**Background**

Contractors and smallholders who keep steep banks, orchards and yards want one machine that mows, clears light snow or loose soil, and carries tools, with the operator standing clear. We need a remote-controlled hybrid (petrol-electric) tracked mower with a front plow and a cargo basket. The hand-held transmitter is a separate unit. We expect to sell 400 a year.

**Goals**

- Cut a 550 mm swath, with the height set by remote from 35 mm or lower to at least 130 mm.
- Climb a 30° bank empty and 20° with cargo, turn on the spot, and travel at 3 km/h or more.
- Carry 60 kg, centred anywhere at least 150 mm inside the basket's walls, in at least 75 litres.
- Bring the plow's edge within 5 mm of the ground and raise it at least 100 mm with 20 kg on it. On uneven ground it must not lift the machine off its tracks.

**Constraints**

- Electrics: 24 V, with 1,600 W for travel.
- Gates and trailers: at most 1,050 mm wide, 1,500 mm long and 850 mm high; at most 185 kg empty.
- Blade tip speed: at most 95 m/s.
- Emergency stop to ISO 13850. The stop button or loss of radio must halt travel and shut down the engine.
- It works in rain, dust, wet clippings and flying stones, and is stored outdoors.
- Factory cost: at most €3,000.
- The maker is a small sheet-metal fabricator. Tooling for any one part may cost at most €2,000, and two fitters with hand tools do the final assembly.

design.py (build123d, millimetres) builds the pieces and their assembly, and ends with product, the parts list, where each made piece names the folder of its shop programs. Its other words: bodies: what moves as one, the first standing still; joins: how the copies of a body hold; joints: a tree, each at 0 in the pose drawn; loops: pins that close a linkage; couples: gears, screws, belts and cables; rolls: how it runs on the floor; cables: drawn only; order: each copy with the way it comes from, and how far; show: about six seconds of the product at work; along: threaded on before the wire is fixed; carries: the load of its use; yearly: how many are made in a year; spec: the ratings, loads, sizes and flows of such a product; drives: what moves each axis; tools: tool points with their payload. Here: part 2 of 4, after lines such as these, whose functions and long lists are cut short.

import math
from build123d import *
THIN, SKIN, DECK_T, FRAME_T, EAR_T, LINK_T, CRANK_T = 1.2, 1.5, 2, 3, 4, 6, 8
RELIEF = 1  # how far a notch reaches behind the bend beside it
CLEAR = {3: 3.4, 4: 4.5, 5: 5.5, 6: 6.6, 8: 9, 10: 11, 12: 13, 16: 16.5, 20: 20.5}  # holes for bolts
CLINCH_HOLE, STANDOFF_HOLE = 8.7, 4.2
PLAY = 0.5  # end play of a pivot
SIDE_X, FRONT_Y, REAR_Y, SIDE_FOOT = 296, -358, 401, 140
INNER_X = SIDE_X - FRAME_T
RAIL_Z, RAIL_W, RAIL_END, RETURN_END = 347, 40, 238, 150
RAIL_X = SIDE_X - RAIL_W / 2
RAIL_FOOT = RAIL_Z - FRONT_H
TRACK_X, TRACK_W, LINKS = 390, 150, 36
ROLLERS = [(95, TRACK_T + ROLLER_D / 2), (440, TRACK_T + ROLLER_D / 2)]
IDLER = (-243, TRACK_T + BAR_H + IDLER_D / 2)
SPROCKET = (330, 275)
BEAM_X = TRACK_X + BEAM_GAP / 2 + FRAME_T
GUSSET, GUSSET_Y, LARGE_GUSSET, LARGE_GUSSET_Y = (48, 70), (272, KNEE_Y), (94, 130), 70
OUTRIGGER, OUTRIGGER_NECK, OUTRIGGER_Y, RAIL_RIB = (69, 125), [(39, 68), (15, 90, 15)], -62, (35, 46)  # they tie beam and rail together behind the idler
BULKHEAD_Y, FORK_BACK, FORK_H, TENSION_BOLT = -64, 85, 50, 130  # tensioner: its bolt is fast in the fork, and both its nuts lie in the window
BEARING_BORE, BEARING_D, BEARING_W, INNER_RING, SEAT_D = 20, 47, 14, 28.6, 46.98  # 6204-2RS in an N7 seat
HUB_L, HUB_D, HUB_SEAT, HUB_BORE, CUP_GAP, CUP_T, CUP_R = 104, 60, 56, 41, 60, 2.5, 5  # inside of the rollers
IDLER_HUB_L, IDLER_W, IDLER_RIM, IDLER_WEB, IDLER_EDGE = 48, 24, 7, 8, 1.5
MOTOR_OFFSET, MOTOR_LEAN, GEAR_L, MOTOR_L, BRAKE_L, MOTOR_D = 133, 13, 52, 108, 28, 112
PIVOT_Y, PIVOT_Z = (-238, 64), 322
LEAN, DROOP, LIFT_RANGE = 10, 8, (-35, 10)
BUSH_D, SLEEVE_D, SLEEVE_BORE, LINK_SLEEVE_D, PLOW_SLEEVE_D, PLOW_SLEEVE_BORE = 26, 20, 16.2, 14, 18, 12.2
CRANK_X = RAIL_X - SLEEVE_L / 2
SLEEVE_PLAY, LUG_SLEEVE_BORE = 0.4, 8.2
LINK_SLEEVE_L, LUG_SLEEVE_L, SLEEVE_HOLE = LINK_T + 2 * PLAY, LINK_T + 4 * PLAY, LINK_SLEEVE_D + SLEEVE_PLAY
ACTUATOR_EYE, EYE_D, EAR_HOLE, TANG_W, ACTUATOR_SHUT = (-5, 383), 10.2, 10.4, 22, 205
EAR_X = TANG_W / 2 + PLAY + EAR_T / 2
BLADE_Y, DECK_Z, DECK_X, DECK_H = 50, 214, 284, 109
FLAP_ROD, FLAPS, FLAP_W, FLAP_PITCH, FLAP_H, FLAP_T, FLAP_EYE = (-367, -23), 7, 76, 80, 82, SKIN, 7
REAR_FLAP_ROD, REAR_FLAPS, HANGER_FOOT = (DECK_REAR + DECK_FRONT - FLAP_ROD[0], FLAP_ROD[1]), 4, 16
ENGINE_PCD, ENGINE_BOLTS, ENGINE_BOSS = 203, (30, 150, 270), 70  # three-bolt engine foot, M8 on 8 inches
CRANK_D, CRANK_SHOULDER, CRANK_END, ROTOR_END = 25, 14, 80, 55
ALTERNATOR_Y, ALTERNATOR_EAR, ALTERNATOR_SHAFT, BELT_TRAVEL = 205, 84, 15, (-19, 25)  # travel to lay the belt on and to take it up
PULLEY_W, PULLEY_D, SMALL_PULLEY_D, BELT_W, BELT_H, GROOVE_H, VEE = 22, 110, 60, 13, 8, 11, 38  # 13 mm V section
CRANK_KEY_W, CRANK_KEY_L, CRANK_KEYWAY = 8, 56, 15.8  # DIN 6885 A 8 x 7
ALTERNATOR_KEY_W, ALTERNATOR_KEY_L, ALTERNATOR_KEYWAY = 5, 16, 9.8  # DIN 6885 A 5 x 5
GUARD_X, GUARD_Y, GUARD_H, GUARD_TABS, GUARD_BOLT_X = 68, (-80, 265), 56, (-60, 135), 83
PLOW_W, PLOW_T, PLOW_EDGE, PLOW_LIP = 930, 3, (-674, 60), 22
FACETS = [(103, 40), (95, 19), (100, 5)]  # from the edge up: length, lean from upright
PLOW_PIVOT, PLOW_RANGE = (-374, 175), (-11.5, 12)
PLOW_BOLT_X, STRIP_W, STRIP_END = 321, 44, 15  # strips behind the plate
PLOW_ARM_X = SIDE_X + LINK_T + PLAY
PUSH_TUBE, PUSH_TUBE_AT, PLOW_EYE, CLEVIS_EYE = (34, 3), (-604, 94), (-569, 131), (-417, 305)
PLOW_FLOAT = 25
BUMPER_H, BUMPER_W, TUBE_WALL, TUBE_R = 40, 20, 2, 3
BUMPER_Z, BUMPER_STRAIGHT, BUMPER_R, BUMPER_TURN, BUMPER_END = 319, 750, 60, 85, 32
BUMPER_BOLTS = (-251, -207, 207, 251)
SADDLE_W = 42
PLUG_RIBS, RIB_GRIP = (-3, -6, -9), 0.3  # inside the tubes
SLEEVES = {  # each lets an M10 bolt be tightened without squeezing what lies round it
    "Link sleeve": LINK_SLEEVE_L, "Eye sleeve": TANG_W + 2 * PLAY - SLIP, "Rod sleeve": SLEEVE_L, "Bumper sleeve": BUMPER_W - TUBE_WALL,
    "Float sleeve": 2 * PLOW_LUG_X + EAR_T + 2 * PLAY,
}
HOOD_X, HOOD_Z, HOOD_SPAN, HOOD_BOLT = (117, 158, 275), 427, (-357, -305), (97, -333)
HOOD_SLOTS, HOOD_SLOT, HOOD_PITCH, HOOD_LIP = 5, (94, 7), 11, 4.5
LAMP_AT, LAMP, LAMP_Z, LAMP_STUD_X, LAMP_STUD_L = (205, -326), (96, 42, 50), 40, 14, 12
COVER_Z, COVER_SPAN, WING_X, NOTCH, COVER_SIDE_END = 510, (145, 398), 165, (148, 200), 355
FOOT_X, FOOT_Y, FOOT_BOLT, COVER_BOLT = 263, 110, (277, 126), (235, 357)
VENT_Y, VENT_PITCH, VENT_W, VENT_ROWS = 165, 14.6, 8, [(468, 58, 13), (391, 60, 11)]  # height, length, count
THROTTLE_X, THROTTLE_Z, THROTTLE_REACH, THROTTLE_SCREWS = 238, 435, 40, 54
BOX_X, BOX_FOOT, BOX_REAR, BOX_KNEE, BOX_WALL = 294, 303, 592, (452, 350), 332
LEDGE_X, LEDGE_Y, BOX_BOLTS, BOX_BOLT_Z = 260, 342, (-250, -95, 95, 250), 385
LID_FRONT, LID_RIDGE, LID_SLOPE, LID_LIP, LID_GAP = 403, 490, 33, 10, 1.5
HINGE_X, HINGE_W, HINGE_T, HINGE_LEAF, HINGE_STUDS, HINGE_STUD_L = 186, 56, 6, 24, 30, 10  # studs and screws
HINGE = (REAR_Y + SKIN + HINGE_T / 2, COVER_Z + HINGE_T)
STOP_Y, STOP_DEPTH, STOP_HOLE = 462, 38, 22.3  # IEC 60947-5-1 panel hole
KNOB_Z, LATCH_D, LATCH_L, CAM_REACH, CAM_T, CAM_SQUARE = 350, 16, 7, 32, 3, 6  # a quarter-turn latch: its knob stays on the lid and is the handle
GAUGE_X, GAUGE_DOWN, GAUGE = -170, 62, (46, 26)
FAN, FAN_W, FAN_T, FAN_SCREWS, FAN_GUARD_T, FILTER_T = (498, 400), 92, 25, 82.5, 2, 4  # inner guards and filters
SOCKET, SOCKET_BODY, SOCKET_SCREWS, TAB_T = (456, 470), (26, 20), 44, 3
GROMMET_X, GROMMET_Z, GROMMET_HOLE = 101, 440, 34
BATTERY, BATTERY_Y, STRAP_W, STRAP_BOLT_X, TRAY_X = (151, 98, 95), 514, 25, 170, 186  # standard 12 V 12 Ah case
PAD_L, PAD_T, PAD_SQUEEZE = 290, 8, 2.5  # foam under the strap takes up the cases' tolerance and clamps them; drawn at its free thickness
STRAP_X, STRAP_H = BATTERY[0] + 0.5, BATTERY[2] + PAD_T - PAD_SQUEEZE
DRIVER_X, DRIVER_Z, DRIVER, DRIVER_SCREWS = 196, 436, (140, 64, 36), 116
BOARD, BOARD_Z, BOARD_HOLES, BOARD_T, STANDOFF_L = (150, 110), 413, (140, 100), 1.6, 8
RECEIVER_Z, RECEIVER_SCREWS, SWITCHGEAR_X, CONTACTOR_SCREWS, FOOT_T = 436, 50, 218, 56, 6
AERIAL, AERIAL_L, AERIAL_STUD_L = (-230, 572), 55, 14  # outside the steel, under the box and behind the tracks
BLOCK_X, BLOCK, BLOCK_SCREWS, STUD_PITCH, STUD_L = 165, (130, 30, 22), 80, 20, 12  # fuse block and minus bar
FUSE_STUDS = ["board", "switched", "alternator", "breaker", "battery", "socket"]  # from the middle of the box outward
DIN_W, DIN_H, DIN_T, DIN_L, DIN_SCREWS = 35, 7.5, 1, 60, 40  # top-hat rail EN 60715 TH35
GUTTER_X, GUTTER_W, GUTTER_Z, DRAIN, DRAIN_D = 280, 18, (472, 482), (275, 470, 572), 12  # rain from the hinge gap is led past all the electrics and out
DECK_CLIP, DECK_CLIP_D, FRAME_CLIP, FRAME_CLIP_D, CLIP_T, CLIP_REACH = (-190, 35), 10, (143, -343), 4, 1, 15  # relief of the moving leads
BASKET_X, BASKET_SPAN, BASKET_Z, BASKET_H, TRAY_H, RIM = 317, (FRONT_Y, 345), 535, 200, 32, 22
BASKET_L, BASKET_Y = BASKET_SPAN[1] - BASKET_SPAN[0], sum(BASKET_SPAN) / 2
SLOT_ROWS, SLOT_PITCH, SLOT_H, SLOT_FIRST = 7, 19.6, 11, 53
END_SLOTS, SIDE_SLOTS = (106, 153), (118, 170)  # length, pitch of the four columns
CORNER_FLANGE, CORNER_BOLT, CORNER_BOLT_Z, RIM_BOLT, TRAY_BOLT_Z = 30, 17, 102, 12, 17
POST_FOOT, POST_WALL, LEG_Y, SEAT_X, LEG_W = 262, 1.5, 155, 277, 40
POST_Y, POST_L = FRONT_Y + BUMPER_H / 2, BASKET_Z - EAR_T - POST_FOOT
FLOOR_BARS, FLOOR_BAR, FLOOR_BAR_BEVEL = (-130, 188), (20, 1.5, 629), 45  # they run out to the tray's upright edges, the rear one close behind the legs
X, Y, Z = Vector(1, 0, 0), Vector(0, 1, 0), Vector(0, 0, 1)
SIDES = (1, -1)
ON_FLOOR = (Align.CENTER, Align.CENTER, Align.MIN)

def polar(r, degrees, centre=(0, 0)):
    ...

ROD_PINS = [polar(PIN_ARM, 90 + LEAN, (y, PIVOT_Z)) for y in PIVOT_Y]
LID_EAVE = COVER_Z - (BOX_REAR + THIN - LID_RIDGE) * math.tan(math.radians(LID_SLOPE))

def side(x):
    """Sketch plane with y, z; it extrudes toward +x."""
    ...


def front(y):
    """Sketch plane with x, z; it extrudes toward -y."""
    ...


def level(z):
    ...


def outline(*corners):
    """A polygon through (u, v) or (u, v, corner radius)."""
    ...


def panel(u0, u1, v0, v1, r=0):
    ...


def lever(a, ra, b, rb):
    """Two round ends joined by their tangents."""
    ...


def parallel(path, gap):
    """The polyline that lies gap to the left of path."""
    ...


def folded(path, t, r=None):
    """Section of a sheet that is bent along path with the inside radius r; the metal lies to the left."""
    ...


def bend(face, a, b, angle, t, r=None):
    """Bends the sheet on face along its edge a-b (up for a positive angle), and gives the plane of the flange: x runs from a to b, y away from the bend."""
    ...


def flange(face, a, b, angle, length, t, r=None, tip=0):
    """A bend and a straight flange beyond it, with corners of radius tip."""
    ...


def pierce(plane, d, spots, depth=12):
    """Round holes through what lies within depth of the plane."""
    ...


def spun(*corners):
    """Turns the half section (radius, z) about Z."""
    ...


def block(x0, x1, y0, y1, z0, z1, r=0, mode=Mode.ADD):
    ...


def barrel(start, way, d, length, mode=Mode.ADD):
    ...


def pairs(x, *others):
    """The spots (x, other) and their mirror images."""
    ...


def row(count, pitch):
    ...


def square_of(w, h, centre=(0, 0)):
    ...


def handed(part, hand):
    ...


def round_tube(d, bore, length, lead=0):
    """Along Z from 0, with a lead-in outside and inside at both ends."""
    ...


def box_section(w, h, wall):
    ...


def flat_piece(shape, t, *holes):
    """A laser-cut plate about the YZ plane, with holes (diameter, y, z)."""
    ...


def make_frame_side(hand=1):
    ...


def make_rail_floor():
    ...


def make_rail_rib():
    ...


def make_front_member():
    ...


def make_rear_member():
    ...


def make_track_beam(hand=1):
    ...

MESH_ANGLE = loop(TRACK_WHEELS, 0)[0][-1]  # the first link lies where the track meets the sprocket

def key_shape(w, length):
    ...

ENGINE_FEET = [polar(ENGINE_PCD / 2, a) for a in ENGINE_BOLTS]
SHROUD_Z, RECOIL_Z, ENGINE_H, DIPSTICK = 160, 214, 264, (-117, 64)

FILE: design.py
def make_engine_block():
    with BuildPart() as engine:
        spun((0, -CRANK_SHOULDER + 4), (ENGINE_BOSS / 2 - 1, -CRANK_SHOULDER + 4), (ENGINE_BOSS / 2, 0), (84, 0), (92, 45), (97, 45), (97, 58), (90, 58), (86, SHROUD_Z), (0, SHROUD_Z))
        for a in ENGINE_BOLTS:
            extrude(lever(polar(70, a), 22, polar(ENGINE_PCD / 2, a), 12), 20)
        block(-22, 62, -222, -60, 72, 150, 4)  # cylinder and head
        for y in range(-215, -95, 12):
            extrude(front(y) * panel(-38, 78, 60, SHROUD_Z - 2, 10), 3)
        extrude(front(-222) * panel(-16, 64, 76, 146, 10), 8)  # valve cover
        extrude(front(-230) * panel(-9, 57, 83, 139, 12), 19)
        fillet(engine.edges().group_by(Axis.Y)[0], 6)
        for x, z in square_of(68, 58, (24, 111)):
            barrel((x, -230, z), -Y, 9, 5)
        barrel((-20, -200, 128), Vector(-0.4, -1, 0.5), 14, 52)  # spark plug cap
        block(60, 150, -185, -135, 82, 128, 6)  # carburettor and float bowl
        barrel((118, -160, 52), Z, 42, 30)
        block(-85, -20, -185, -145, 88, 128, 6)  # exhaust port
        barrel((-112, -30, 50), Z, 58, SHROUD_Z - 52)  # starter
        barrel((*polar(96, 122), 106), Z, 32, SHROUD_Z - 108)  # solenoid of the flywheel brake, which itself lies under the shroud
        barrel((*DIPSTICK, 52), Z, 24, SHROUD_Z - 52)  # oil filler
        barrel((*DIPSTICK, 64), -Vector(DIPSTICK), 20, 50)
        block(70, 150, -62, 22, SHROUD_Z - 6, SHROUD_Z - 3, 8)  # governor plate, with its lever and cable clamp
        extrude(level(SHROUD_Z - 3) * lever((128, -42), 9, (140, 0), 5), 3)
        barrel((128, -42, SHROUD_Z), Z, 10, 5)
        block(130, 146, 10, 20, SHROUD_Z - 3, SHROUD_Z + 12, 2)
        barrel((0, 0, -CRANK_SHOULDER), Z, 30.1, 120, Mode.SUBTRACT)
        pierce(Plane.XY, 8, ENGINE_FEET, 20)
    return engine.part


def make_engine_shroud():
    with BuildPart() as shroud:
        with BuildSketch(level(SHROUD_Z)):
            Circle(112)
            add(outline((-108, -25), (-72, -228, 22), (88, -228, 22), (88, -60), (108, -25)))
        extrude(amount=RECOIL_Z - SHROUD_Z)
        extrude(Plane.YZ * outline((-240, RECOIL_Z - 24), (-100, RECOIL_Z), (-240, RECOIL_Z)), 130, both=True, mode=Mode.SUBTRACT)
        extrude(level(RECOIL_Z - 24) * outline((-42, -95), (-28, -205, 12), (50, -205, 12), (62, -95)), 16, taper=20)  # raised nose panel, and the chevron on it
        extrude(level(RECOIL_Z - 12) * outline((-40, -96), (10, -178, 10), (60, -96)), 13, taper=25)
        for y in (-80, -88, -96):  # louvres
            block(68, 84, y - 2, y + 2, RECOIL_Z - 4, RECOIL_Z, mode=Mode.SUBTRACT)
        spun((0, RECOIL_Z), (102, RECOIL_Z), (102, RECOIL_Z + 6), (94, RECOIL_Z + 6), (75, ENGINE_H, 5), (0, ENGINE_H))  # recoil starter
        with BuildSketch(level(ENGINE_H)):
            with PolarLocations(53, 30):
                Rectangle(26, 5)
        extrude(amount=-8, mode=Mode.SUBTRACT)
        with Locations(*[Rot(0, 0, 60 * k + 12 * j) * Pos(90 - 5.5 * row, 0, RECOIL_Z + 15 + 13 * row) for k in range(6) for j in range(4) for row in range(3)]):
            Box(16, 11, 9, mode=Mode.SUBTRACT)
        for a in (48, 168, 288):
            barrel((*polar(96, a), RECOIL_Z), Z, 11, 13)
        barrel((*polar(75, 125), RECOIL_Z + 22), (*polar(1, 125), 0.2), 20, 52)  # rope guide and handle
        barrel((*polar(38, 215, polar(130, 125)), RECOIL_Z + 33), (*polar(1, 35), 0), 22, 76)
    return shroud.part


def make_air_filter():
    with BuildPart() as case:
        block(90, 172, -228, -84, 136, 208, 32)
        fillet(case.edges().group_by(Axis.Z)[-1], 12)
        block(89, 177, -233, -79, 128, 140, 35)
        with BuildSketch(level(208)):
            with Locations((131, -154)):
                RegularPolygon(19, 8)
        extrude(amount=13)
    return case.part


def make_muffler():
    with BuildPart() as can:
        block(-180, -85, -232, -112, 48, SHROUD_Z - 2)
        fillet(can.edges(), 14)
        barrel((-135, -232, 85), -Y, 28, 8)
        barrel((-135, -220, 85), -Y, 22, 20, Mode.SUBTRACT)
    return can.part


def make_fuel_tank():
    with BuildPart() as tank:
        spun((0, 60), (35, 60, 8), (35, 228, 12), (22, 228), (22, 238), (0, 238))
        with BuildSketch(level(238)):
            Circle(27)
            with PolarLocations(27, 10):
                Circle(3.5)
        extrude(amount=18)
        block(-62, -30, -12, 12, 110, 150)  # bracket to the crankcase
    return tank.part


def make_dipstick():
    with BuildPart() as stick:
        spun((0, 0), (10, 0), (10, 50), (19, 50), (19, 68, 3), (0, 68))
        extrude(Plane.XZ * outline((-18, 66), (18, 66), (12, 92, 6), (-12, 92, 6)), 4, both=True)
    return stick.part


def make_crankshaft():
    with BuildPart() as shaft:
        spun((0, 105), (15, 105), (15, -CRANK_SHOULDER), (CRANK_D / 2, -CRANK_SHOULDER), (CRANK_D / 2, 1 - CRANK_END), (CRANK_D / 2 - 1, -CRANK_END),
             (5, -CRANK_END), (5, 36 - CRANK_END), (0, 36 - CRANK_END))
        extrude(Plane((CRANK_D / 2 - 4, 0, -(CRANK_SHOULDER + CRANK_END) / 2), Y, X) * key_shape(CRANK_KEY_W, CRANK_KEY_L), 6, mode=Mode.SUBTRACT)
    return shaft.part


def make_alternator():
    with BuildPart() as body:
        spun((0, -8), (20, -8), (20, 0), (62, 0), (62, 42), (59, 42), (59, 72), (62, 72), (62, 112), (52, 135, 5), (0, 135))
        extrude(lever((-ALTERNATOR_EAR, 0), 12, (ALTERNATOR_EAR, 0), 12), 16)
        with PolarLocations(62, 18), Locations((0, 0, 92)):
            Box(10, 7, 26, mode=Mode.SUBTRACT)
        block(-16, 16, 12, 40, 135, 147, 3)  # terminal block
        barrel((0, 0, -8), Z, 20.1, 118, Mode.SUBTRACT)
        pierce(Plane.XY, 8, pairs(ALTERNATOR_EAR, 0), 16)
    return body.part


def make_alternator_rotor():
    end = -CRANK_SHOULDER - PULLEY_W
    with BuildPart() as rotor:
        spun((0, 109), (10, 109), (10, -CRANK_SHOULDER), (ALTERNATOR_SHAFT / 2, -CRANK_SHOULDER), (ALTERNATOR_SHAFT / 2, end + 2), (6, end + 2), (6, -ROTOR_END), (0, -ROTOR_END))
        extrude(Plane((ALTERNATOR_SHAFT / 2 - 3, 0, end + PULLEY_W / 2 + 1), Y, X) * key_shape(ALTERNATOR_KEY_W, ALTERNATOR_KEY_L), 6, mode=Mode.SUBTRACT)
    return rotor.part


# ---------------------------------------------------------------- plow, bumper and lamps

def plow_line(inset=0):
    """The plate's face from the top down to the edge, short of both ends by inset."""
    points = [PLOW_EDGE]
    for length, lean in FACETS:
        points.append(polar(length, 90 - lean, points[-1]))
    return [polar(-inset, 90 - FACETS[-1][1], points[-1]), *points[-2:0:-1], polar(inset, 90 - FACETS[0][1], points[0])]


def facet_planes():
    """The middle of each facet from the top down, z out of the face."""
    line = [Vector(0, *p) for p in plow_line()]
    return [Plane((a + b) / 2, X, (b - a).cross(X)) for a, b in zip(line, line[1:])]


def make_plow_plate():
    line = plow_line()
    with BuildPart() as plate:
        extrude(Plane.YZ * folded([polar(PLOW_LIP, -FACETS[-1][1], line[0]), *line], PLOW_T), PLOW_W / 2, both=True)
        for facet in facet_planes():
            pierce(facet, CLEAR[10], pairs(PLOW_BOLT_X, 0))
    return plate.part


def make_plow_strip():
    with BuildPart() as strip:
        extrude(Plane.YZ * folded(parallel(plow_line(STRIP_END), PLOW_T), EAR_T, 2 * PLOW_T), STRIP_W / 2, both=True)
        for facet in facet_planes():
            pierce(facet, CLEAR[10], [(0, 0)])
    return strip.part


def make_plow_arm():
    rib = parallel(plow_line(STRIP_END + 5), PLOW_T + EAR_T)
    with BuildSketch() as shape:
        add(outline(*rib, polar(12, -FACETS[0][1], rib[-1]), (-575, 72, 30), (-530, 122, 40), polar(18, -78, PLOW_PIVOT), polar(18, 102, PLOW_PIVOT),
                    (-548, 156, 35), (rib[0][0] + 20, rib[0][1] - 2, 6)))
        with Locations(PLOW_PIVOT):
            Circle(18)
    return flat_piece(shape.sketch, LINK_T, (PLOW_SLEEVE_D + SLEEVE_PLAY, *PLOW_PIVOT), (PUSH_TUBE[0] + 0.3, *PUSH_TUBE_AT))


PUSH_TUBE_L = 2 * (PLOW_ARM_X + LINK_T)


def make_push_tube():
    return round_tube(PUSH_TUBE[0], PUSH_TUBE[0] - 2 * PUSH_TUBE[1], PUSH_TUBE_L)


def make_plow_lug():
    low = (PLOW_EYE[0], PLOW_EYE[1] - PLOW_FLOAT)
    with BuildSketch() as shape:
        add([lever(PUSH_TUBE_AT, 25, PLOW_EYE, 15), lever(PUSH_TUBE_AT, 25, low, 15), lever(PLOW_EYE, 15, low, 15)])
        with Locations((PLOW_EYE[0], PLOW_EYE[1] - PLOW_FLOAT / 2)):
            SlotCenterToCenter(PLOW_FLOAT, SLEEVE_HOLE, rotation=90, mode=Mode.SUBTRACT)
    return flat_piece(shape.sketch, EAR_T, (PUSH_TUBE[0] + 0.3, *PUSH_TUBE_AT))


def make_plow_sleeve():
    return round_tube(PLOW_SLEEVE_D, PLOW_SLEEVE_BORE, LINK_SLEEVE_L, 0.3)


BUMPER_BEND_END = polar(BUMPER_R, BUMPER_TURN - 90, (BUMPER_STRAIGHT / 2, BUMPER_R))
BUMPER_TIP = polar(BUMPER_END, BUMPER_TURN, BUMPER_BEND_END)


def make_bumper():
    """About the middle of the tube."""
    with BuildPart() as bumper:
        with BuildLine() as path:
            Line((-BUMPER_STRAIGHT / 2, 0), (BUMPER_STRAIGHT / 2, 0))
            for s in SIDES:
                arc = TangentArc((s * BUMPER_STRAIGHT / 2, 0), (s * BUMPER_BEND_END[0], BUMPER_BEND_END[1]), tangent=(s, 0))
                Line(arc @ 1, (s * BUMPER_TIP[0], BUMPER_TIP[1]))
        heading = Vector(polar(1, BUMPER_TURN))
        sweep(Plane(BUMPER_TIP, Z.cross(heading), heading) * box_section(BUMPER_W, BUMPER_H, TUBE_WALL), path.wire())
        pierce(Plane.XZ, CLEAR[10], [(x, 0) for x in BUMPER_BOLTS])
        pierce(front(-BUMPER_W / 2), SLEEVE_HOLE, [(x, 0) for x in BUMPER_BOLTS], 2 * TUBE_WALL)
    return bumper.part


def make_tube_plug():
    with BuildPart() as plug:
        inset = lambda gap: (gap - BUMPER_W / 2, BUMPER_W / 2 - gap, gap - BUMPER_H / 2, BUMPER_H / 2 - gap)
        block(*inset(0), 0, 4, TUBE_R)
        block(*inset(TUBE_WALL + 1), -12, 0, 1)
        for z in PLUG_RIBS:
            block(*inset(TUBE_WALL - RIB_GRIP), z - 1, z, TUBE_R - TUBE_WALL + RIB_GRIP)
        block(*inset(TUBE_WALL + 2.2), -12, 2.5, mode=Mode.SUBTRACT)
    return plug.part


def make_round_plug(d, wall):
    with BuildPart() as plug:
        stem, rib = d / 2 - wall - 1, d / 2 - wall + RIB_GRIP
        ribs = [corner for z in PLUG_RIBS for corner in ((stem, z), (rib, z), (rib, z - 0.6), (stem, z - 1.2))]
        spun((0, 3), (d / 2, 3, 2), (d / 2, 0), (stem, 0), *ribs, (stem, -12), (stem - 1.2, -12), (stem - 1.2, 1.5), (0, 1.5))
    return plug.part


def make_clevis_saddle():
    w, h = BUMPER_W / 2, BUMPER_H / 2
    with BuildPart() as saddle:
        extrude(Plane.YZ * folded([(-w, -h), (-w, h), (w - 2, h)], FRAME_T), SADDLE_W / 2, both=True)
    return saddle.part


def make_clevis_ear():
    root, top = FRONT_Y - BUMPER_W - FRAME_T - CLEVIS_EYE[0], BUMPER_Z + BUMPER_H / 2 - FRAME_T - CLEVIS_EYE[1]
    with BuildSketch() as shape:
        add(outline((root, top), (root - 6, top), polar(12, 130), polar(12, -80), (root, top + FRAME_T - BUMPER_H)))
        Circle(12)
    return flat_piece(shape.sketch, EAR_T, (EAR_HOLE, 0, 0))


def make_lamp_hoods():
    t, (foot, knee, end), roof = THIN, HOOD_X, HOOD_Z - THIN
    with BuildPart() as hoods:
        section = folded([(-end, roof), (-knee, roof), (-foot, RAIL_Z), (foot, RAIL_Z), (knee, roof), (end, roof)], t)
        extrude(front(HOOD_SPAN[1]) * section, HOOD_SPAN[1] - HOOD_SPAN[0] - RELIEF)
        block(5 - foot, foot - 5, *HOOD_SPAN, RAIL_Z, RAIL_Z + t)
        for s in SIDES:
            block(*sorted((s * (knee + 3), s * end)), *HOOD_SPAN, roof, HOOD_Z)
            bend(level(roof), *[(s * x, HOOD_SPAN[0]) for x in (end, knee + 3)[::s]], -90, t)
            with BuildSketch(front(HOOD_SPAN[0] - t)):
                add(outline((s * (knee + 3), roof - t), (s * end, roof - t), (s * end, roof - 26, 8), (s * (end - 30), RAIL_Z + 2), (s * (foot + 2), RAIL_Z + 2), (s * (knee - 3), roof - 6)))
                with Locations(*[(s * (211 - 5.5 * k), HOOD_Z - 22 - HOOD_PITCH * k) for k in range(HOOD_SLOTS)]):
                    SlotOverall(*HOOD_SLOT, mode=Mode.SUBTRACT)
            extrude(amount=t)
        flange(level(RAIL_Z), (foot - 5, HOOD_SPAN[0]), (5 - foot, HOOD_SPAN[0]), -90, HOOD_LIP, t, tip=2)
        pierce(level(RAIL_Z), CLEAR[8], pairs(*HOOD_BOLT))
    return hoods.part


LAMP_STUDS = [(s * LAMP_STUD_X, 0, 0) for s in SIDES]


def make_lamp():
    w, depth, h = LAMP
    with BuildPart() as lamp:
        extrude(front(depth / 2 - 6) * panel(-w / 2, w / 2, LAMP_Z - h / 2, LAMP_Z + h / 2, 5), depth - 6)
        with Locations((0, depth / 2 - 4, LAMP_Z)), GridLocations(10, 0, 9, 1):
            Box(3, 8, h - 8)  # cooling fins
        block(-LAMP_STUD_X - 9, LAMP_STUD_X + 9, -12, 12, 0, LAMP_Z - h / 2, 4)
        for foot in LAMP_STUDS:
            barrel(foot, -Z, 6, LAMP_STUD_L)
    return lamp.part


def make_lamp_lens():
    w, depth, h = LAMP
    with BuildPart() as lens:
        extrude(front(-depth / 2) * panel(4 - w / 2, w / 2 - 4, LAMP_Z + 3 - h / 2, LAMP_Z + h / 2 - 3, 3), 2)
        with BuildSketch(front(-depth / 2 - 2)):
            with Locations((0, LAMP_Z)), GridLocations(17, 14, 5, 3):
                Circle(6.3)
        extrude(amount=3, taper=35)
    return lens.part


# ---------------------------------------------------------------- cover and rear box

def make_cover():
    t, top = THIN, level(COVER_Z - THIN)
    x, y0, y1, drop = SIDE_X - 2 * t, COVER_SPAN[0] + 2 * t, COVER_SPAN[1], COVER_Z - RAIL_Z - 4 * t
    with BuildPart() as cover:
        half = [(NOTCH[0], NOTCH[1], 18), (NOTCH[0], y0, 14), (x, y0), (x, y1, 25)]
        extrude(top * outline(*half, *[(-u, v, *r) for u, v, *r in half[::-1]]), t)
        for s in SIDES:
            ends = (x - 1, WING_X)[::s]
            wing = bend(top, (s * ends[0], y0), (s * ends[1], y0), -90, t)
            along = lambda at: abs(at - ends[0])
            extrude(wing * outline((along(x - 1), 0), (along(WING_X), 0), (along(WING_X), drop, 10), (along(x - 1), drop)), t)
            flange(wing, *[(along(at), drop) for at in (x - 1, FOOT_X)[::s]], 90, y0 - 3 * t - FOOT_Y, t, tip=4)
            bend(top, *[(s * x, y) for y in (COVER_SIDE_END, y0 + 1)[::s]], -90, t)
            with BuildSketch(side(s * (SIDE_X - t / 2))):
                high, low, step = COVER_Z - 2 * t, RAIL_Z + 2 * t, (COVER_SIDE_END - 32, 430)
                add(outline((y0 + 1, high), (y0 + 1, low), (step[0], low, 5), (*step, 8), (COVER_SIDE_END, step[1], 5), (COVER_SIDE_END, high)))
                with Locations(*[(VENT_Y + VENT_PITCH * k, z) for z, _, count in VENT_ROWS for k in range(count)]):
                    SlotOverall(VENT_ROWS[0][1], VENT_W, rotation=90, mode=Mode.SUBTRACT)
            extrude(amount=t / 2, both=True)
        pierce(level(RAIL_Z), CLEAR[8], pairs(*FOOT_BOLT))
        pierce(top, CLEAR[6], pairs(*COVER_BOLT))
        pierce(front(COVER_SPAN[0]), CLEAR[5], [(THROTTLE_X + s * THROTTLE_SCREWS / 2, THROTTLE_Z) for s in SIDES])
    return cover.part


HINGE_HOLES = [s * HINGE_X + k * HINGE_STUDS / 2 for s in SIDES for k in SIDES]
DRIVER_HOLES = [(s * DRIVER_X + k * DRIVER_SCREWS / 2, DRIVER_Z) for s in SIDES for k in SIDES]
CONTACTOR_HOLES = [(-SWITCHGEAR_X, BATTERY_Y + k * CONTACTOR_SCREWS / 2) for k in SIDES]
DIN_HOLES = [(SWITCHGEAR_X + k * DIN_SCREWS / 2, BATTERY_Y) for k in SIDES]
RECEIVER_HOLES = [(0, RECEIVER_Z + k * RECEIVER_SCREWS / 2) for k in SIDES]
SOCKET_HOLES = [(SOCKET[0] + s * SOCKET_SCREWS / 2, SOCKET[1]) for s in SIDES]
BLOCK_HOLES = [(s * BLOCK_X + k * BLOCK_SCREWS / 2, 0) for s in SIDES for k in SIDES]
SLOPE_ENDS = Vector(0, REAR_Y, BOX_KNEE[1]), Vector(0, BOX_KNEE[0], BOX_FOOT)
SLOPE = Plane((SLOPE_ENDS[0] + SLOPE_ENDS[1]) / 2, X, X.cross(SLOPE_ENDS[1] - SLOPE_ENDS[0]))  # outside of the tub's slanted face, z inward


def make_box_tub():
    t, ledge = SKIN, COVER_Z - THIN - SKIN
    with BuildPart() as tub:
        path = [(LEDGE_Y, ledge), (REAR_Y, ledge), (REAR_Y, BOX_KNEE[1]), (BOX_KNEE[0], BOX_FOOT), (BOX_REAR, BOX_FOOT), (BOX_REAR, BOX_WALL)]
        extrude(Plane.YZ * folded(path, t), BOX_X - t, both=True)
        for s in SIDES:
            block(*sorted((s * LEDGE_X, s * BOX_X)), LEDGE_Y - 1, REAR_Y + t, ledge - 2 * t, COVER_Z, mode=Mode.SUBTRACT)
        wall, floor = front(REAR_Y), level(BOX_FOOT)
        pierce(level(ledge), CLINCH_HOLE, pairs(*COVER_BOLT))
        pierce(wall, CLEAR[8], [(x, BOX_BOLT_Z) for x in BOX_BOLTS], 3)
        pierce(wall, CLEAR[5], DRIVER_HOLES + [(x, HINGE[1] - HINGE_LEAF) for x in HINGE_HOLES], 3)
        pierce(wall, CLEAR[4], RECEIVER_HOLES)
        pierce(wall, STANDOFF_HOLE, square_of(*BOARD_HOLES, (0, BOARD_Z)), 3)
        pierce(wall, GROMMET_HOLE, pairs(GROMMET_X, GROMMET_Z))
        pierce(floor, CLEAR[6], pairs(STRAP_BOLT_X, BATTERY_Y))
        pierce(floor, CLEAR[5], CONTACTOR_HOLES + DIN_HOLES)
        pierce(floor, DRAIN_D, pairs(*DRAIN), 3)
        pierce(floor, CLEAR[8], [AERIAL], 3)
        pierce(SLOPE, CLEAR[5], BLOCK_HOLES, 3)
    return tub.part


def make_gutter():
    wall, (low, high) = REAR_Y + SKIN, GUTTER_Z
    with BuildPart() as gutter:
        extrude(Plane.YZ * folded([(wall, high), (wall, low), (wall + GUTTER_W, low), (wall + GUTTER_W, high)], THIN), GUTTER_X, both=True)
    return gutter.part


def make_box_side(socket=False):
    under = parallel([(BOX_REAR + THIN, BOX_FOOT), (BOX_REAR + THIN, LID_EAVE), (LID_RIDGE, COVER_Z), (REAR_Y, COVER_Z)], THIN + 1)
    with BuildPart() as plate:
        with BuildSketch(Plane.YZ):
            add(outline(*under, (REAR_Y, BOX_KNEE[1]), (BOX_KNEE[0], BOX_FOOT)))
            with Locations(FAN):
                add(fan_grille(), mode=Mode.SUBTRACT)
            if socket:
                with Locations(SOCKET):
                    RectangleRounded(SOCKET_BODY[0] + 0.5, SOCKET_BODY[1] + 0.5, 2, mode=Mode.SUBTRACT)
        extrude(amount=SKIN / 2, both=True)
        pierce(Plane.YZ, CLEAR[4], square_of(FAN_SCREWS, FAN_SCREWS, FAN) + SOCKET_HOLES * socket)
    return plate.part


GAUGE_PLANE = Plane((GAUGE_X, *polar(GAUGE_DOWN, -LID_SLOPE, (LID_RIDGE, COVER_Z))), X, (0, *polar(1, 90 - LID_SLOPE)))


def make_lid():
    t, top, x = THIN, level(COVER_Z - THIN), BOX_X + LID_GAP - THIN - RELIEF
    ridge, eave = (2 * t * math.tan(math.radians(a / 2)) for a in (LID_SLOPE, 90 - LID_SLOPE))
    slope_l = (COVER_Z - LID_EAVE) / math.sin(math.radians(LID_SLOPE)) - ridge - eave
    back_l = LID_EAVE - eave - BOX_FOOT
    with BuildPart() as lid:
        extrude(top * panel(-x, x, LID_FRONT, LID_RIDGE - ridge), t)
        slope = flange(top, (-x, LID_RIDGE - ridge), (x, LID_RIDGE - ridge), -LID_SLOPE, slope_l, t)
        back = flange(slope, (0, slope_l), (2 * x, slope_l), LID_SLOPE - 90, back_l, t)
        for face, left, start, end in ((top, -x, LID_FRONT, LID_RIDGE - ridge - 5), (slope, 0, 5, slope_l - 8), (back, 0, 8, back_l)):  # side lips
            a, b = left - RELIEF, left + 2 * x + RELIEF
            extrude(face * panel(a, b, start, end), t)
            flange(face, (a, start), (a, end), -90, LID_LIP, t)
            flange(face, (b, end), (b, start), -90, LID_LIP, t)
        for s in SIDES:  # notches for the hinges' knuckles
            block(s * HINGE_X - HINGE_W / 2 - 1, s * HINGE_X + HINGE_W / 2 + 1, LID_FRONT - 5, HINGE[0] + HINGE_T + 0.5, COVER_Z - t, COVER_Z, 2, Mode.SUBTRACT)
        pierce(top, STOP_HOLE, [(0, STOP_Y)])
        pierce(top, CLEAR[5], [(at, HINGE[0] + HINGE_LEAF) for at in HINGE_HOLES])
        pierce(front(BOX_REAR), CLEAR[LATCH_D], [(0, KNOB_Z)])
        extrude(GAUGE_PLANE * panel(-GAUGE[0] / 2, GAUGE[0] / 2, -GAUGE[1] / 2, GAUGE[1] / 2, 1), 5, both=True, mode=Mode.SUBTRACT)
    return lid.part


BASE_HOLES = [(s * HINGE_STUDS / 2, -HINGE_T / 2, -HINGE_LEAF) for s in SIDES]
LEAF_STUDS = [(s * HINGE_STUDS / 2, HINGE_LEAF, -HINGE_T) for s in SIDES]


def make_hinge_base():
    """Bought friction hinge, about its pin: the leaf on the box."""
    with BuildPart() as leaf:
        block(-HINGE_W / 2, HINGE_W / 2, -HINGE_T / 2, HINGE_T / 2, -HINGE_LEAF - 8, 0)
        barrel((-HINGE_W / 2, 0, 0), X, 11, HINGE_W)
        block(-14, 14, -6, 6, -6.2, 6, mode=Mode.SUBTRACT)
        barrel((-HINGE_W / 2, 0, 0), X, 5, HINGE_W)
        for foot in BASE_HOLES:
            barrel(foot, Y, 5, HINGE_T, Mode.SUBTRACT)
    return leaf.part


def make_hinge_leaf():
    with BuildPart() as leaf:
        block(-HINGE_W / 2, HINGE_W / 2, 7, HINGE_LEAF + 12, -HINGE_T, 0, 3)
        block(-13.9, 13.9, 0, 10, -4, 0)
        barrel((-13.9, 0, 0), X, 11, 27.8)
        barrel((-14, 0, 0), X, 5, 28, Mode.SUBTRACT)
        for foot in LEAF_STUDS:
            barrel(foot, -Z, 5, HINGE_STUD_L)
    return leaf.part


# Cam latch, bought: z = 0 lies on the outside of the lid
CAM_Z = -LATCH_L - 0.2


def make_latch_body():
    r = LATCH_D / 2
    with BuildPart() as body:
        spun((4.05, -LATCH_L), (r, -LATCH_L), (r, 0), (13, 0), (12, 4), (4.05, 4))
    return body.part


def make_latch_nut():
    with BuildPart() as nut:
        with BuildSketch():
            RegularPolygon(10, 6, major_radius=False)
            Circle(LATCH_D / 2, mode=Mode.SUBTRACT)
        extrude(amount=4)
    return nut.part


def make_lid_knob():
    with BuildPart() as knob:
        with BuildSketch(level(16)):
            Circle(20)
            with PolarLocations(24, 6):
                Circle(7.5, mode=Mode.SUBTRACT)
        extrude(amount=12)
        spun((0, 16), (8, 16), (8, 4), (4, 4), (4, CAM_Z), (0, CAM_Z))
        block(-CAM_SQUARE / 2, CAM_SQUARE / 2, -CAM_SQUARE / 2, CAM_SQUARE / 2, CAM_Z - CAM_T + 0.3, CAM_Z, 1.5)
        barrel((0, 0, CAM_Z - CAM_T), Z, 4, 10, Mode.SUBTRACT)
    return knob.part


def make_latch_cam():
    """Cranked, so that its tip bears behind the tub's wall; the tip's edges lead it on."""
    hub, tip, half = CAM_Z - CAM_T, -THIN - SKIN - CAM_T, CAM_SQUARE / 2 + 0.05
    with BuildPart() as cam:
        extrude(Plane.YZ * folded([(-8, hub), (13, hub), (20, tip), (CAM_REACH, tip)], CAM_T, 1), 8, both=True)
        for s in SIDES:
            extrude(front(CAM_REACH) * outline((s * 3, tip + CAM_T), (s * 8, tip + CAM_T), (s * 8, tip + 1.5)), CAM_REACH - 14, mode=Mode.SUBTRACT)
        block(-half, half, -half, half, hub, CAM_Z, mode=Mode.SUBTRACT)
    return cam.part


def make_stop_button():
    with BuildPart() as button:
        spun((0, 5), (9, 5), (9, 19), (20, 21), (20, 34, 5), (0, 36))
    return button.part


def make_stop_bezel():
    with BuildPart() as bezel:
        spun((0, 1), (9.05, 1), (9.05, 14), (14, 14), (15, 1.5), (30, 1.5), (30, 0), (11, 0), (11, -10), (0, -10))
    return bezel.part


def make_stop_contacts():
    with BuildPart() as switch:
        spun((11, -THIN), (15, -THIN), (15, -12), (11, -12))
        block(-15, 15, -18, 18, -STOP_DEPTH, -12, 2)
    return switch.part


def make_voltage_gauge():
    w, h = GAUGE[0] / 2, GAUGE[1] / 2
    with BuildPart() as gauge:
        block(-w - 3, w + 3, -h - 3, h + 3, 0, 3, 2)
        block(4 - w, w - 4, 5 - h, h - 5, 2, 3, 1, Mode.SUBTRACT)
        block(0.2 - w, w - 0.2, 0.2 - h, h - 0.2, -18, 0, 1)
        extrude(Plane.XZ * outline(*[(s * u, v) for s in SIDES for u, v in [(w + 0.5, -THIN), (w - 1, -9)][::s]]), 4, both=True)  # snap catches
    return gauge.part


def make_charge_socket():
    """z = 0 lies on the outside of the box."""
    w, h = SOCKET_BODY[0] / 2, SOCKET_BODY[1] / 2
    with BuildPart() as socket:
        extrude(lever((-SOCKET_SCREWS / 2, 0), 6, (SOCKET_SCREWS / 2, 0), 6), TAB_T)
        block(-w - 4, w + 4, -h - 3, h + 3, 0, 10, 3)
        block(-w, w, -h, h, -22, 0, 2)
        pierce(Plane.XY, CLEAR[4], pairs(SOCKET_SCREWS / 2, 0))
    return socket.part

def make_fan():
    with BuildPart() as fan:
        with BuildSketch():
            RectangleRounded(FAN_W, FAN_W, 5)
            Circle(43, mode=Mode.SUBTRACT)
            Circle(17)
        extrude(amount=FAN_T)
        with PolarLocations(29, 7), Locations((0, 0, 14)):
            Box(26, 20, 1.5, rotation=(40, 0, 0))
        with PolarLocations(30, 4, 45), Locations((0, 0, 1.5)):
            Box(30, 4, 3)
        pierce(Plane.XY, CLEAR[4], square_of(FAN_SCREWS, FAN_SCREWS), FAN_T)
    return fan.part


def fan_grille():
    """Three rings of slots between three spokes."""
    with BuildSketch() as slots:
        with PolarLocations(0, 3, 30):
            for r in (19, 29, 39):
                reach = 60 - math.degrees(5.5 / r)
                SlotArc(Edge.make_circle(r, start_angle=-reach, end_angle=reach), 6)
    return slots.sketch


def make_fan_guard():
    with BuildPart() as guard:
        with BuildSketch():
            RectangleRounded(FAN_W, FAN_W, 5)
            add(fan_grille(), mode=Mode.SUBTRACT)
        extrude(amount=FAN_GUARD_T)
        pierce(Plane.XY, CLEAR[4], square_of(FAN_SCREWS, FAN_SCREWS))
    return guard.part


def make_dust_filter():
    """Its fine mesh lies on this lattice and is not drawn"""
    with BuildPart() as frame:
        with BuildSketch():
            RectangleRounded(FAN_W, FAN_W, 5)
            Circle(43, mode=Mode.SUBTRACT)
        extrude(amount=FILTER_T)
        with BuildSketch():
            with GridLocations(9, 0, 9, 1):
                Rectangle(1, FAN_W)
            with GridLocations(0, 9, 1, 9):
                Rectangle(FAN_W, 1)
        extrude(amount=1)
        pierce(Plane.XY, CLEAR[4], square_of(FAN_SCREWS, FAN_SCREWS))
    return frame.part


def make_grommet(hole=GROMMET_HOLE, t=SKIN):
    r = hole / 2
    lip = r + min(3, hole / 12)
    with BuildPart() as grommet:
        spun((r - 2, -2), (lip, -2), (lip, 0), (r, 0), (r, t), (r + 3, t), (r + 3, t + 2), (r - 2, t + 2))
    return grommet.part


def make_cable_clip(d):
    """Bought P-clip, about its bolt; the leads run along y."""
    centre = (CLIP_REACH, -7.5, d / 2 + CLIP_T)
    with BuildPart() as clip:
        extrude(panel(-8, CLIP_REACH, -7.5, 7.5), 2 * CLIP_T)
        barrel(centre, Y, d + 2 * CLIP_T, 15)
        barrel(centre, Y, d, 15, Mode.SUBTRACT)
        pierce(Plane.XY, CLEAR[6], [(0, 0)])
    return clip.part


TERMINAL = (BATTERY[0] / 2 - 14, 30)


def make_battery():
    w, depth, h = BATTERY
    with BuildPart() as battery:
        block(-w / 2, w / 2, -depth / 2, depth / 2, 0, h, 3)
        fillet(battery.edges().group_by(Axis.Z)[-1], 2)
        for s in SIDES:
            block(TERMINAL[0] - 5, TERMINAL[0] + 5, s * TERMINAL[1] - 6, s * TERMINAL[1] + 6, h, h + 14)
    return battery.part


def make_battery_tray():
    half = BATTERY[1] / 2 + 2 * SKIN
    with BuildPart() as tray:
        extrude(Plane.YZ * folded([(-half, 22), (-half, 0), (half, 0), (half, 22)], SKIN), TRAY_X, both=True)
        pierce(Plane.XY, CLEAR[6], pairs(STRAP_BOLT_X, 0))
        with BuildSketch(), Locations(*pairs(BATTERY[0] / 2, 0)):  # a window under each battery
            RectangleRounded(BATTERY[0] - 20, BATTERY[1] - 20, 8)
        extrude(amount=SKIN, mode=Mode.SUBTRACT)
    return tray.part


def make_battery_strap():
    half, h = STRAP_X, STRAP_H
    with BuildPart() as strap:
        extrude(Plane.XZ * folded([(2 - TRAY_X, 0), (-half, 0), (-half, h), (half, h), (half, 0), (TRAY_X - 2, 0)], SKIN), STRAP_W / 2, both=True)
        pierce(Plane.XY, CLEAR[6], pairs(STRAP_BOLT_X, 0))
    return strap.part


def make_battery_pad():
    with BuildPart() as pad:
        block(-PAD_L / 2, PAD_L / 2, -STRAP_W / 2, STRAP_W / 2, -PAD_T, 0)
    return pad.part


def make_motor_controller():
    w, h, depth = DRIVER
    with BuildPart() as case:
        block(-w / 2, w / 2, -h / 2, h / 2, 0, depth - 8, 3)
        with Locations((0, 0, depth - 8)), GridLocations(0, 8, 1, 8):
            Box(w - 10, 2.5, 8, align=ON_FLOOR)
        block(6 - w / 2, w / 2 - 6, -9, 9, depth - 8, depth + 2)  # row of keyed sockets
        pierce(Plane.XY, 5, pairs(DRIVER_SCREWS / 2, 0), 8)
    return case.part


def make_receiver():
    with BuildPart() as receiver:
        block(-28, 28, -18, 18, 0, 16, 3)
        barrel((-28, 10, 8), -X, 6, 8)  # socket for the aerial's lead
        tabs = [(0, s * RECEIVER_SCREWS / 2) for s in SIDES]
        extrude(lever(tabs[0], 6, tabs[1], 6), TAB_T)
        pierce(Plane.XY, CLEAR[4], tabs)
    return receiver.part


def make_aerial():
    """z = 0 lies on the outside of the box."""
    with BuildPart() as aerial:
        spun((0, 0), (9, 0), (9, 8), (5.5, 14), (5, AERIAL_L, 4), (0, AERIAL_L))
        shank(8, AERIAL_STUD_L)
    return aerial.part


def make_stud_block():
    """Bought; its clip-on cover is not drawn"""
    length, w, h = BLOCK
    with BuildPart() as base:
        block(-length / 2, length / 2, -w / 2, w / 2, 0, h, 4)
        for x in row(len(FUSE_STUDS), STUD_PITCH):
            barrel((x, 0, h), Z, 6, STUD_L)
        pierce(Plane.XY, 5, pairs(BLOCK_SCREWS / 2, 0), 8)
    return base.part


def make_din_rail():
    w, low = DIN_W / 2, DIN_H - DIN_T
    with BuildPart() as rail:
        extrude(Plane.YZ * folded([(-w, low), (4 - w, low), (4 - w, 0), (w - 4, 0), (w - 4, low), (w, low)], DIN_T, 0.8), DIN_L / 2, both=True)
        pierce(Plane.XY, CLEAR[5], pairs(DIN_SCREWS / 2, 0))
    return rail.part


def make_breaker():
    """z = 0 lies on the rail."""
    w = DIN_W / 2
    half = [(w, 0), (w, -DIN_T), (w - 0.7, -DIN_T), (w + 0.5, -5), (40, -5), (40, 45), (22.5, 45), (22.5, 63)]  # catches, shoulder, front
    with BuildPart() as breaker:
        extrude(Plane.YZ * outline(*half, *[(-u, v) for u, v in half[::-1]]), 18, both=True)
        block(-14, 14, 2, 10, 63, 75, 2)  # toggle
    return breaker.part


def make_contactor():
    with BuildPart() as contactor:
        block(-20, 20, -36, 36, 0, FOOT_T, 6)
        Cylinder(21, 58, align=ON_FLOOR)
        for s in SIDES:
            barrel((0, s * 12, 58), Z, 6, 12)
        pierce(Plane.XY, CLEAR[5], [(0, s * CONTACTOR_SCREWS / 2) for s in SIDES])
    return contactor.part


def make_control_board():
    with BuildPart() as board:
        block(-BOARD[0] / 2, BOARD[0] / 2, -BOARD[1] / 2, BOARD[1] / 2, 0, BOARD_T)
        pierce(Plane.XY, 3.2, square_of(*BOARD_HOLES))
    return board.part


def make_throttle_base():
    """Bought friction control, about its pivot."""
    with BuildPart() as base:
        barrel((0, 0, 0), X, 42, 14)
        fillet(base.edges().group_by(Axis.X)[-1], 4)
        barrel((-9, 0, 0), X, 8, 9)
        barrel((-12, 0, 0), X, 16, 3)
        block(0, 10, 0, THROTTLE_REACH - 2, -9, 9)
        extrude(front(THROTTLE_REACH) * lever((-THROTTLE_SCREWS / 2, 0), 8, (THROTTLE_SCREWS / 2, 0), 8), FOOT_T)
        barrel((7, 0, 0), Vector(0, 0.3, -1), 9, 26)  # cable entry
        pierce(front(THROTTLE_REACH), CLEAR[5], pairs(THROTTLE_SCREWS / 2, 0), 8)
    return base.part


def make_throttle_lever():
    with BuildPart() as handle:
        extrude(side(-9) * lever((0, 0), 22, (-10, 52), 7), 9)
        extrude(side(-20) * lever((-18, 58), 6, (-4, 54), 6), 20)
        pierce(Plane.YZ, 8.1, [(0, 0)])
    return handle.part


# ---------------------------------------------------------------- basket, about the middle of its underside

def make_basket_floor():
    t, x, y = THIN, BASKET_X - 2 * THIN, BASKET_L / 2 - 2 * THIN
    with BuildPart() as floor:
        extrude(panel(-x, x, -y, y), t)
        for s in SIDES:
            flange(Plane.XY, (s * x, s * (y - 0.5)), (s * x, s * (0.5 - y)), 90, TRAY_H - 2 * t, t)
            flange(Plane.XY, (s * (0.5 - x), s * y), (s * (x - 0.5), s * y), 90, TRAY_H - 2 * t, t)
        pierce(Plane.XY, CLEAR[8], pairs(SEAT_X, POST_Y - BASKET_Y, LEG_Y - BASKET_Y))
        for plane in (Plane.XZ, Plane.YZ):
            pierce(plane, CLEAR[6], [(0, TRAY_BOLT_Z)], BASKET_L)
    return floor.part


def slotted_wall(half, top, slots):
    with BuildSketch() as wall:
        add(panel(-half, half, 2 * THIN + 0.5, top))
        with Locations((0, SLOT_FIRST + SLOT_PITCH * (SLOT_ROWS - 1) / 2)), GridLocations(slots[1], SLOT_PITCH, 4, SLOT_ROWS):
            SlotOverall(slots[0], SLOT_H, mode=Mode.SUBTRACT)
        with Locations((0, TRAY_BOLT_Z)):
            Circle(CLEAR[6] / 2, mode=Mode.SUBTRACT)
    return wall.sketch


WALL_X, WALL_Y = BASKET_X - THIN, BASKET_L / 2 - THIN  # outer faces of the walls


def make_basket_end():
    t, face = THIN, front(THIN - WALL_Y)
    half, top = WALL_X - 3 * t, BASKET_H - 3 * t
    with BuildPart() as wall:
        extrude(face * slotted_wall(half, top, END_SLOTS), t)
        flange(face, (0.5 - half, top), (half - 0.5, top), -90, RIM - 2 * t, t)
        for s in SIDES:
            flange(face, *[(s * half, z) for z in (top - 2, 2 * t + 0.5)[::s]], -90, CORNER_FLANGE - 2 * t, t, tip=3)
        pierce(level(top), CLEAR[6], pairs(WALL_X - RIM_BOLT - 2, RIM_BOLT - WALL_Y))
        pierce(Plane.YZ, CLEAR[6], [(CORNER_BOLT - WALL_Y, CORNER_BOLT_Z)], BASKET_X)
    return wall.part


def make_basket_side():
    t, face, top = THIN, side(WALL_X - THIN), BASKET_H - 2 * THIN
    with BuildPart() as wall:
        extrude(face * slotted_wall(WALL_Y, top, SIDE_SLOTS), t)
        flange(face, (-WALL_Y, top), (WALL_Y, top), -90, RIM + 2 - 2 * t, t, tip=2)
        pierce(level(top), CLEAR[6], [(WALL_X - RIM_BOLT - 2, s * (WALL_Y - RIM_BOLT)) for s in SIDES])
        pierce(face, CLEAR[6], pairs(WALL_Y - CORNER_BOLT, CORNER_BOLT_Z))
    return wall.part


def make_floor_bar():
    w, wall, length = FLOOR_BAR
    with BuildPart() as bar:
        extrude(Plane.YZ * box_section(w, w, wall), length / 2, both=True)
        for s in SIDES:  # the ends fall back under the floor
            split(bisect_by=Plane((s * length / 2, 0, w / 2), z_dir=Vector(-s, 0, math.tan(math.radians(FLOOR_BAR_BEVEL)))))
    return bar.part


def make_basket_leg(hand=1):
    t, web = EAR_T, side(SIDE_X + PLAY)
    low, high, y0, y1 = RAIL_Z + THIN + 2 * t, BASKET_Z - 2 * t, LEG_Y - LEG_W / 2, LEG_Y + LEG_W / 2
    reach = SIDE_X + PLAY - t - FOOT_X
    with BuildPart() as leg:
        extrude(web * outline((FOOT_Y, low), (y1, low, 5), (y1, high), (y0, high), (y0, low + 45, 20), (FOOT_Y, low + 18, 10)), t)
        flange(web, (y0, high), (y1, high), -90, reach, t, tip=5)
        flange(web, (COVER_SPAN[0] - 3, low), (FOOT_Y, low), -90, reach, t, tip=5)
        pierce(level(BASKET_Z), CLEAR[8], [(SEAT_X, LEG_Y)])
        pierce(level(RAIL_Z), CLEAR[8], [FOOT_BOLT])
    return handed(leg.part, hand)


# ---------------------------------------------------------------- standard parts

PITCH = {3: 0.5, 4: 0.7, 5: 0.8, 6: 1, 8: 1.25, 10: 1.5, 12: 1.75, 16: 2, 20: 2.5}
HEXAGON = {4: (7, 2.8, 3.2, 5), 5: (8, 3.5, 4.7, 6.2), 6: (10, 4, 5.2, 7), 8: (13, 5.3, 6.8, 9.2), 10: (16, 6.4, 8.4, 11.4), 12: (18, 7.5, 10.8, 14.4), 16: (24, 10, 14.8, 19.6),
           20: (30, 12.5, 18, 24)}  # flats, head, nut, lock nut
WASHER = {10: (10.5, 20, 2), 12: (13, 24, 2.5), 20: (21, 37, 3)}
PAN = {3: (5.6, 2.4), 4: (8, 3.1), 5: (9.5, 3.7)}
COLLAR = {6: (14.2, 1.4), 8: (18, 1.8), 10: (22.3, 2.2)}


def hexagon(d, z, h):
    flats = HEXAGON[d][0]
    corner, c = flats / math.sqrt(3), 0.062 * flats
    with BuildPart() as head:
        with BuildSketch(level(z)):
            RegularPolygon(corner, 6)
        extrude(amount=h)
        revolve(Plane.XZ * outline((0, z), (flats / 2 - 0.01, z), (corner + 0.01, z + c), (corner + 0.01, z + h - c), (flats / 2 - 0.01, z + h), (0, z + h)), Axis.Z, mode=Mode.INTERSECT)
    add(head.part)


def shank(d, length):
    spun((0, 0), (0, -length), (d / 2 - 0.6 * min(1, d / 5), -length), (d / 2, 0.6 * min(1, d / 5) - length), (d / 2, 0))


def make_hex_bolt(d, length):
    with BuildPart() as bolt:
        shank(d, length)
        hexagon(d, 0, HEXAGON[d][1])
    return bolt.part


def make_flange_bolt(d, length):
    collar, t = COLLAR[d]
    with BuildPart() as bolt:
        shank(d, length)
        spun((0, 0), (collar / 2, 0), (collar / 2, t * 0.6), (d * 0.7, t + 0.8), (0, t + 0.8))
        hexagon(d, t, HEXAGON[d][1])
    return bolt.part


def make_pan_screw(d, length):
    head, h = PAN[d]
    with BuildPart() as screw:
        shank(d, length)
        spun((0, 0), (head / 2, 0), (head / 2, 0.45 * h), (0.3 * head, h), (0, h))
        with PolarLocations(0, 2, 0, 180), Locations((0, 0, h)):
            Box(0.5 * head, 0.2 * d, h, mode=Mode.SUBTRACT)
    return screw.part


def make_cap_screw(d, length):
    with BuildPart() as screw:
        shank(d, length)
        Cylinder(0.8125 * d, d, align=ON_FLOOR)
        with BuildSketch(level(d)):
            RegularPolygon(0.375 * d, 6, major_radius=False)
        extrude(amount=-0.55 * d, mode=Mode.SUBTRACT)
    return screw.part


def make_nut(d, locking=True):
    flats, _, h, total = HEXAGON[d]
    with BuildPart() as nut:
        hexagon(d, 0, h)
        if locking:
            spun((0, h), (0.47 * flats, h), (0.4 * flats, total), (0, total))
        Hole(d / 2)
    return nut.part


def make_washer(d):
    bore, outside, t = WASHER[d]
    return round_tube(outside, bore, t)


def make_clinch_nut():
    with BuildPart() as nut:
        spun((3, -0.9), (CLINCH_HOLE / 2, -0.9), (CLINCH_HOLE / 2, 0), (5.5, 0), (5.5, 4), (3, 4))
    return nut.part


def make_spring_pin(d, length):
    with BuildPart() as pin:
        add(round_tube(d, d - 3, length, 0.5))
        block(0, d, -0.5, 0.5, 0, length, mode=Mode.SUBTRACT)
    return pin.part


def at(point, z=Z, x=None):
    """A place: the piece's origin at point, its z (and x) along the given ways."""
    z = Vector(z)
    return Plane(point, x or (Y if abs(z.X) > 0.9 else X), z).location


def across(x, *spots, out=1):
    """Places on both sides at (x, y, z) for each spot (y, z), left side first; z points outward, or inward for out=-1."""
    return [at((s * x, *spot), X * s * out) for s in SIDES for spot in spots]


def behind(places, grip):
    """The places of the nuts for bolts through grip."""
    return [p * Pos(0, 0, -grip) * Rot(180, 0, 0) for p in places]


def aimed(x, eye, pin, motor_up=1):
    """An actuator's body and rod between two eyes (y, z)."""
    way = (Vector(0, *pin) - Vector(0, *eye)).normalized()
    return [Plane((x, *p), way, way.cross(X) * motor_up).location for p in (eye, pin)]


def slide_range(eye, pin, pivot, angles):
    """An actuator's travel from the drawn pose while its lever turns through angles."""
    arm, heading = math.dist(pin, pivot), math.degrees(math.atan2(pin[1] - pivot[1], pin[0] - pivot[0]))
    low, high = sorted(math.dist(eye, polar(arm, heading + a, pivot)) - math.dist(eye, pin) for a in angles)
    return [round(low - 0.1, 1), round(high + 0.1, 1)]


FLAP_PLACES = [(x, *rod, way) for count, rod, way in ((FLAPS, FLAP_ROD, 1), (REAR_FLAPS, REAR_FLAP_ROD, -1)) for x in row(count, FLAP_PITCH)]
HANGER_PLACES = [(x, *rod) for count, rod in ((FLAPS - 1, FLAP_ROD), (REAR_FLAPS + 1, REAR_FLAP_ROD)) for x in row(count, FLAP_PITCH)]

if __name__ == "__main__":
    on_deck = Pos(0, BLADE_Y, DECK_Z)
    on_basket = Pos(0, BASKET_Y, BASKET_Z)
    on_bumper = Pos(0, FRONT_Y - BUMPER_W / 2, BUMPER_Z)
    half_turn = Rot(0, 0, 180)
    pivots = [(y, PIVOT_Z) for y in PIVOT_Y]
    rollers = across(TRACK_X, *ROLLERS)
    idlers = across(TRACK_X, IDLER)
    ends = lambda wheels, z: [w * turn * Pos(0, 0, z) for w in wheels for turn in (Rot(0, 0, 0), Rot(180, 0, 0))]
    bearings = ends(rollers, HUB_L / 2 - BEARING_W) + ends(idlers, IDLER_HUB_L / 2 - BEARING_W)
    axles = across(BEAM_X, *ROLLERS) + across(BEAM_X, IDLER)
    gearmotors = [at((s * INNER_X, *SPROCKET), X * s, Vector(0, *polar(1, 90 + MOTOR_LEAN))) for s in SIDES]
    motors = [g * Pos(MOTOR_OFFSET, 0, -GEAR_L) * Rot(180, 0, 0) for g in gearmotors]
    on_shaft = lambda x: [at((s * x, *SPROCKET), X * s, Vector(0, *polar(1, MESH_ANGLE))) for s in SIDES]
    cranks = lambda x, y: [Pos(s * x, y, PIVOT_Z) * Rot(LEAN, 0, 0) for s in SIDES]
    lifts = [aimed(s * RAIL_X, ACTUATOR_EYE, ROD_PINS[0]) for s in SIDES] + [aimed(0, CLEVIS_EYE, PLOW_EYE, -1)]
    link_face = CRANK_X - CRANK_T
    eye_bolts = across(RAIL_X - EAR_X - EAR_T / 2, ACTUATOR_EYE, out=-1) + [at((EAR_X + EAR_T / 2, *CLEVIS_EYE), X)]
    float_ends = across(SLEEVES["Float sleeve"] / 2, PLOW_EYE)
    float_bolt, float_nut = (end * Pos(0, 0, WASHER[10][2]) for end in float_ends)
    outboard = lambda z, *ys: [Pos(s * SIDE_X, y, z) * Rot(0, 0, -90 * s) for s in SIDES for y in ys]
    inboard = lambda x, z, *ys: [Pos(s * x, y, z) * Rot(0, 0, 90 * s) for s in SIDES for y in ys]
    fork_back = IDLER[0] + FORK_BACK
    tension_nuts = ((fork_back, Y), (BULKHEAD_Y, -Y), (BULKHEAD_Y - HEXAGON[12][2], -Y))  # on the fork, on the bulkhead, and its lock nut
    under_deck = lambda spots, z=-DECK_T: [on_deck * at((*spot, z), -Z) for spot in spots]
    pulley_z = -CRANK_SHOULDER - PULLEY_W
    alternator = on_deck * Pos(0, ALTERNATOR_Y, 0)
    guard_bolts = under_deck(pairs(GUARD_BOLT_X, *GUARD_TABS), -DECK_T - THIN)
    plow_bolts = [facet.location * Pos(s * PLOW_BOLT_X, 0, 0) for facet in facet_planes()[::2] for s in SIDES]
    bumper_bolts = [at((x, FRONT_Y - BUMPER_W, BUMPER_Z), -Y) for x in BUMPER_BOLTS]
    hood_bolts = [at((*spot, RAIL_Z + THIN)) for spot in pairs(*HOOD_BOLT)]
    lamps = [at((*spot, RAIL_Z)) for spot in pairs(*LAMP_AT)]
    foot_bolts = [at((*spot, RAIL_Z + THIN + EAR_T)) for spot in pairs(*FOOT_BOLT)]
    cover_bolts = [at((*spot, COVER_Z)) for spot in pairs(*COVER_BOLT)]
    inside_wall = lambda spots, y=SKIN: [at((x, REAR_Y + y, z), Y) for x, z in spots]
    outside_wall = lambda spots: [at((x, REAR_Y, z), -Y) for x, z in spots]
    box_bolts = inside_wall([(x, BOX_BOLT_Z) for x in BOX_BOLTS])
    standoffs = square_of(*BOARD_HOLES, (0, BOARD_Z))
    tray_z = BOX_FOOT + 2 * SKIN
    strap_bolts = [at((*spot, tray_z + SKIN)) for spot in pairs(STRAP_BOLT_X, BATTERY_Y)]
    fan_screws = across(BOX_X, *square_of(FAN_SCREWS, FAN_SCREWS, FAN))
    socket_screws = [at((BOX_X + TAB_T, *spot), X) for spot in SOCKET_HOLES]
    rail_screws = [at((*spot, BOX_FOOT + SKIN + DIN_T)) for spot in DIN_HOLES]
    contactor_screws = [at((*spot, BOX_FOOT), -Z) for spot in CONTACTOR_HOLES]
    blocks = [SLOPE.location * Pos(s * BLOCK_X, 0, SKIN) for s in SIDES]
    aerial, knob = at((*AERIAL, BOX_FOOT), -Z), at((0, BOX_REAR + THIN, KNOB_Z), Y)
    throttle = Pos(THROTTLE_X, COVER_SPAN[0] - THROTTLE_REACH, THROTTLE_Z)
    throttle_screws = [at((THROTTLE_X + s * THROTTLE_SCREWS / 2, COVER_SPAN[0] - FOOT_T, THROTTLE_Z), -Y) for s in SIDES]
    clips = [on_deck * Pos(DECK_CLIP[0] - CLIP_REACH, DECK_CLIP[1], 0), at((FRAME_CLIP[0] + CLIP_REACH, FRAME_CLIP[1], RAIL_FOOT), -Z, -X)]
    clip_bolts = [clip * Pos(0, 0, 2 * CLIP_T) for clip in clips]
    seat_bolts = [at((*spot, BASKET_Z + THIN)) for spot in pairs(SEAT_X, POST_Y, LEG_Y)]
    wall_bolts = [on_basket * p for p in (
        *across(BASKET_X, (0, TRAY_BOLT_Z)), *[at((0, s * BASKET_L / 2, TRAY_BOLT_Z), Y * s) for s in SIDES],
        *across(WALL_X, *pairs(WALL_Y - CORNER_BOLT, CORNER_BOLT_Z)), *[at((*spot, BASKET_H)) for spot in square_of(2 * (WALL_X - RIM_BOLT - 2), 2 * (WALL_Y - RIM_BOLT))])]
    copies = lambda piece, places: [place * piece for place in places]

    assembly = Compound(children=[
        make_frame_side(1),  # Left frame side-1
        make_frame_side(-1),  # Right frame side-1
        make_front_member(),  # Front member-1
        make_rear_member(),  # Rear member-1
        *copies(make_rail_floor(), [at((0, 0, RAIL_FOOT + FRAME_T / 2), Z * s, X * s) for s in SIDES]),  # Rail floor
        *copies(make_rail_rib(), inboard(INNER_X, RAIL_FOOT, OUTRIGGER_Y, LARGE_GUSSET_Y)),  # Rail rib
        make_track_beam(1),  # Left track beam-1
        make_track_beam(-1),  # Right track beam-1
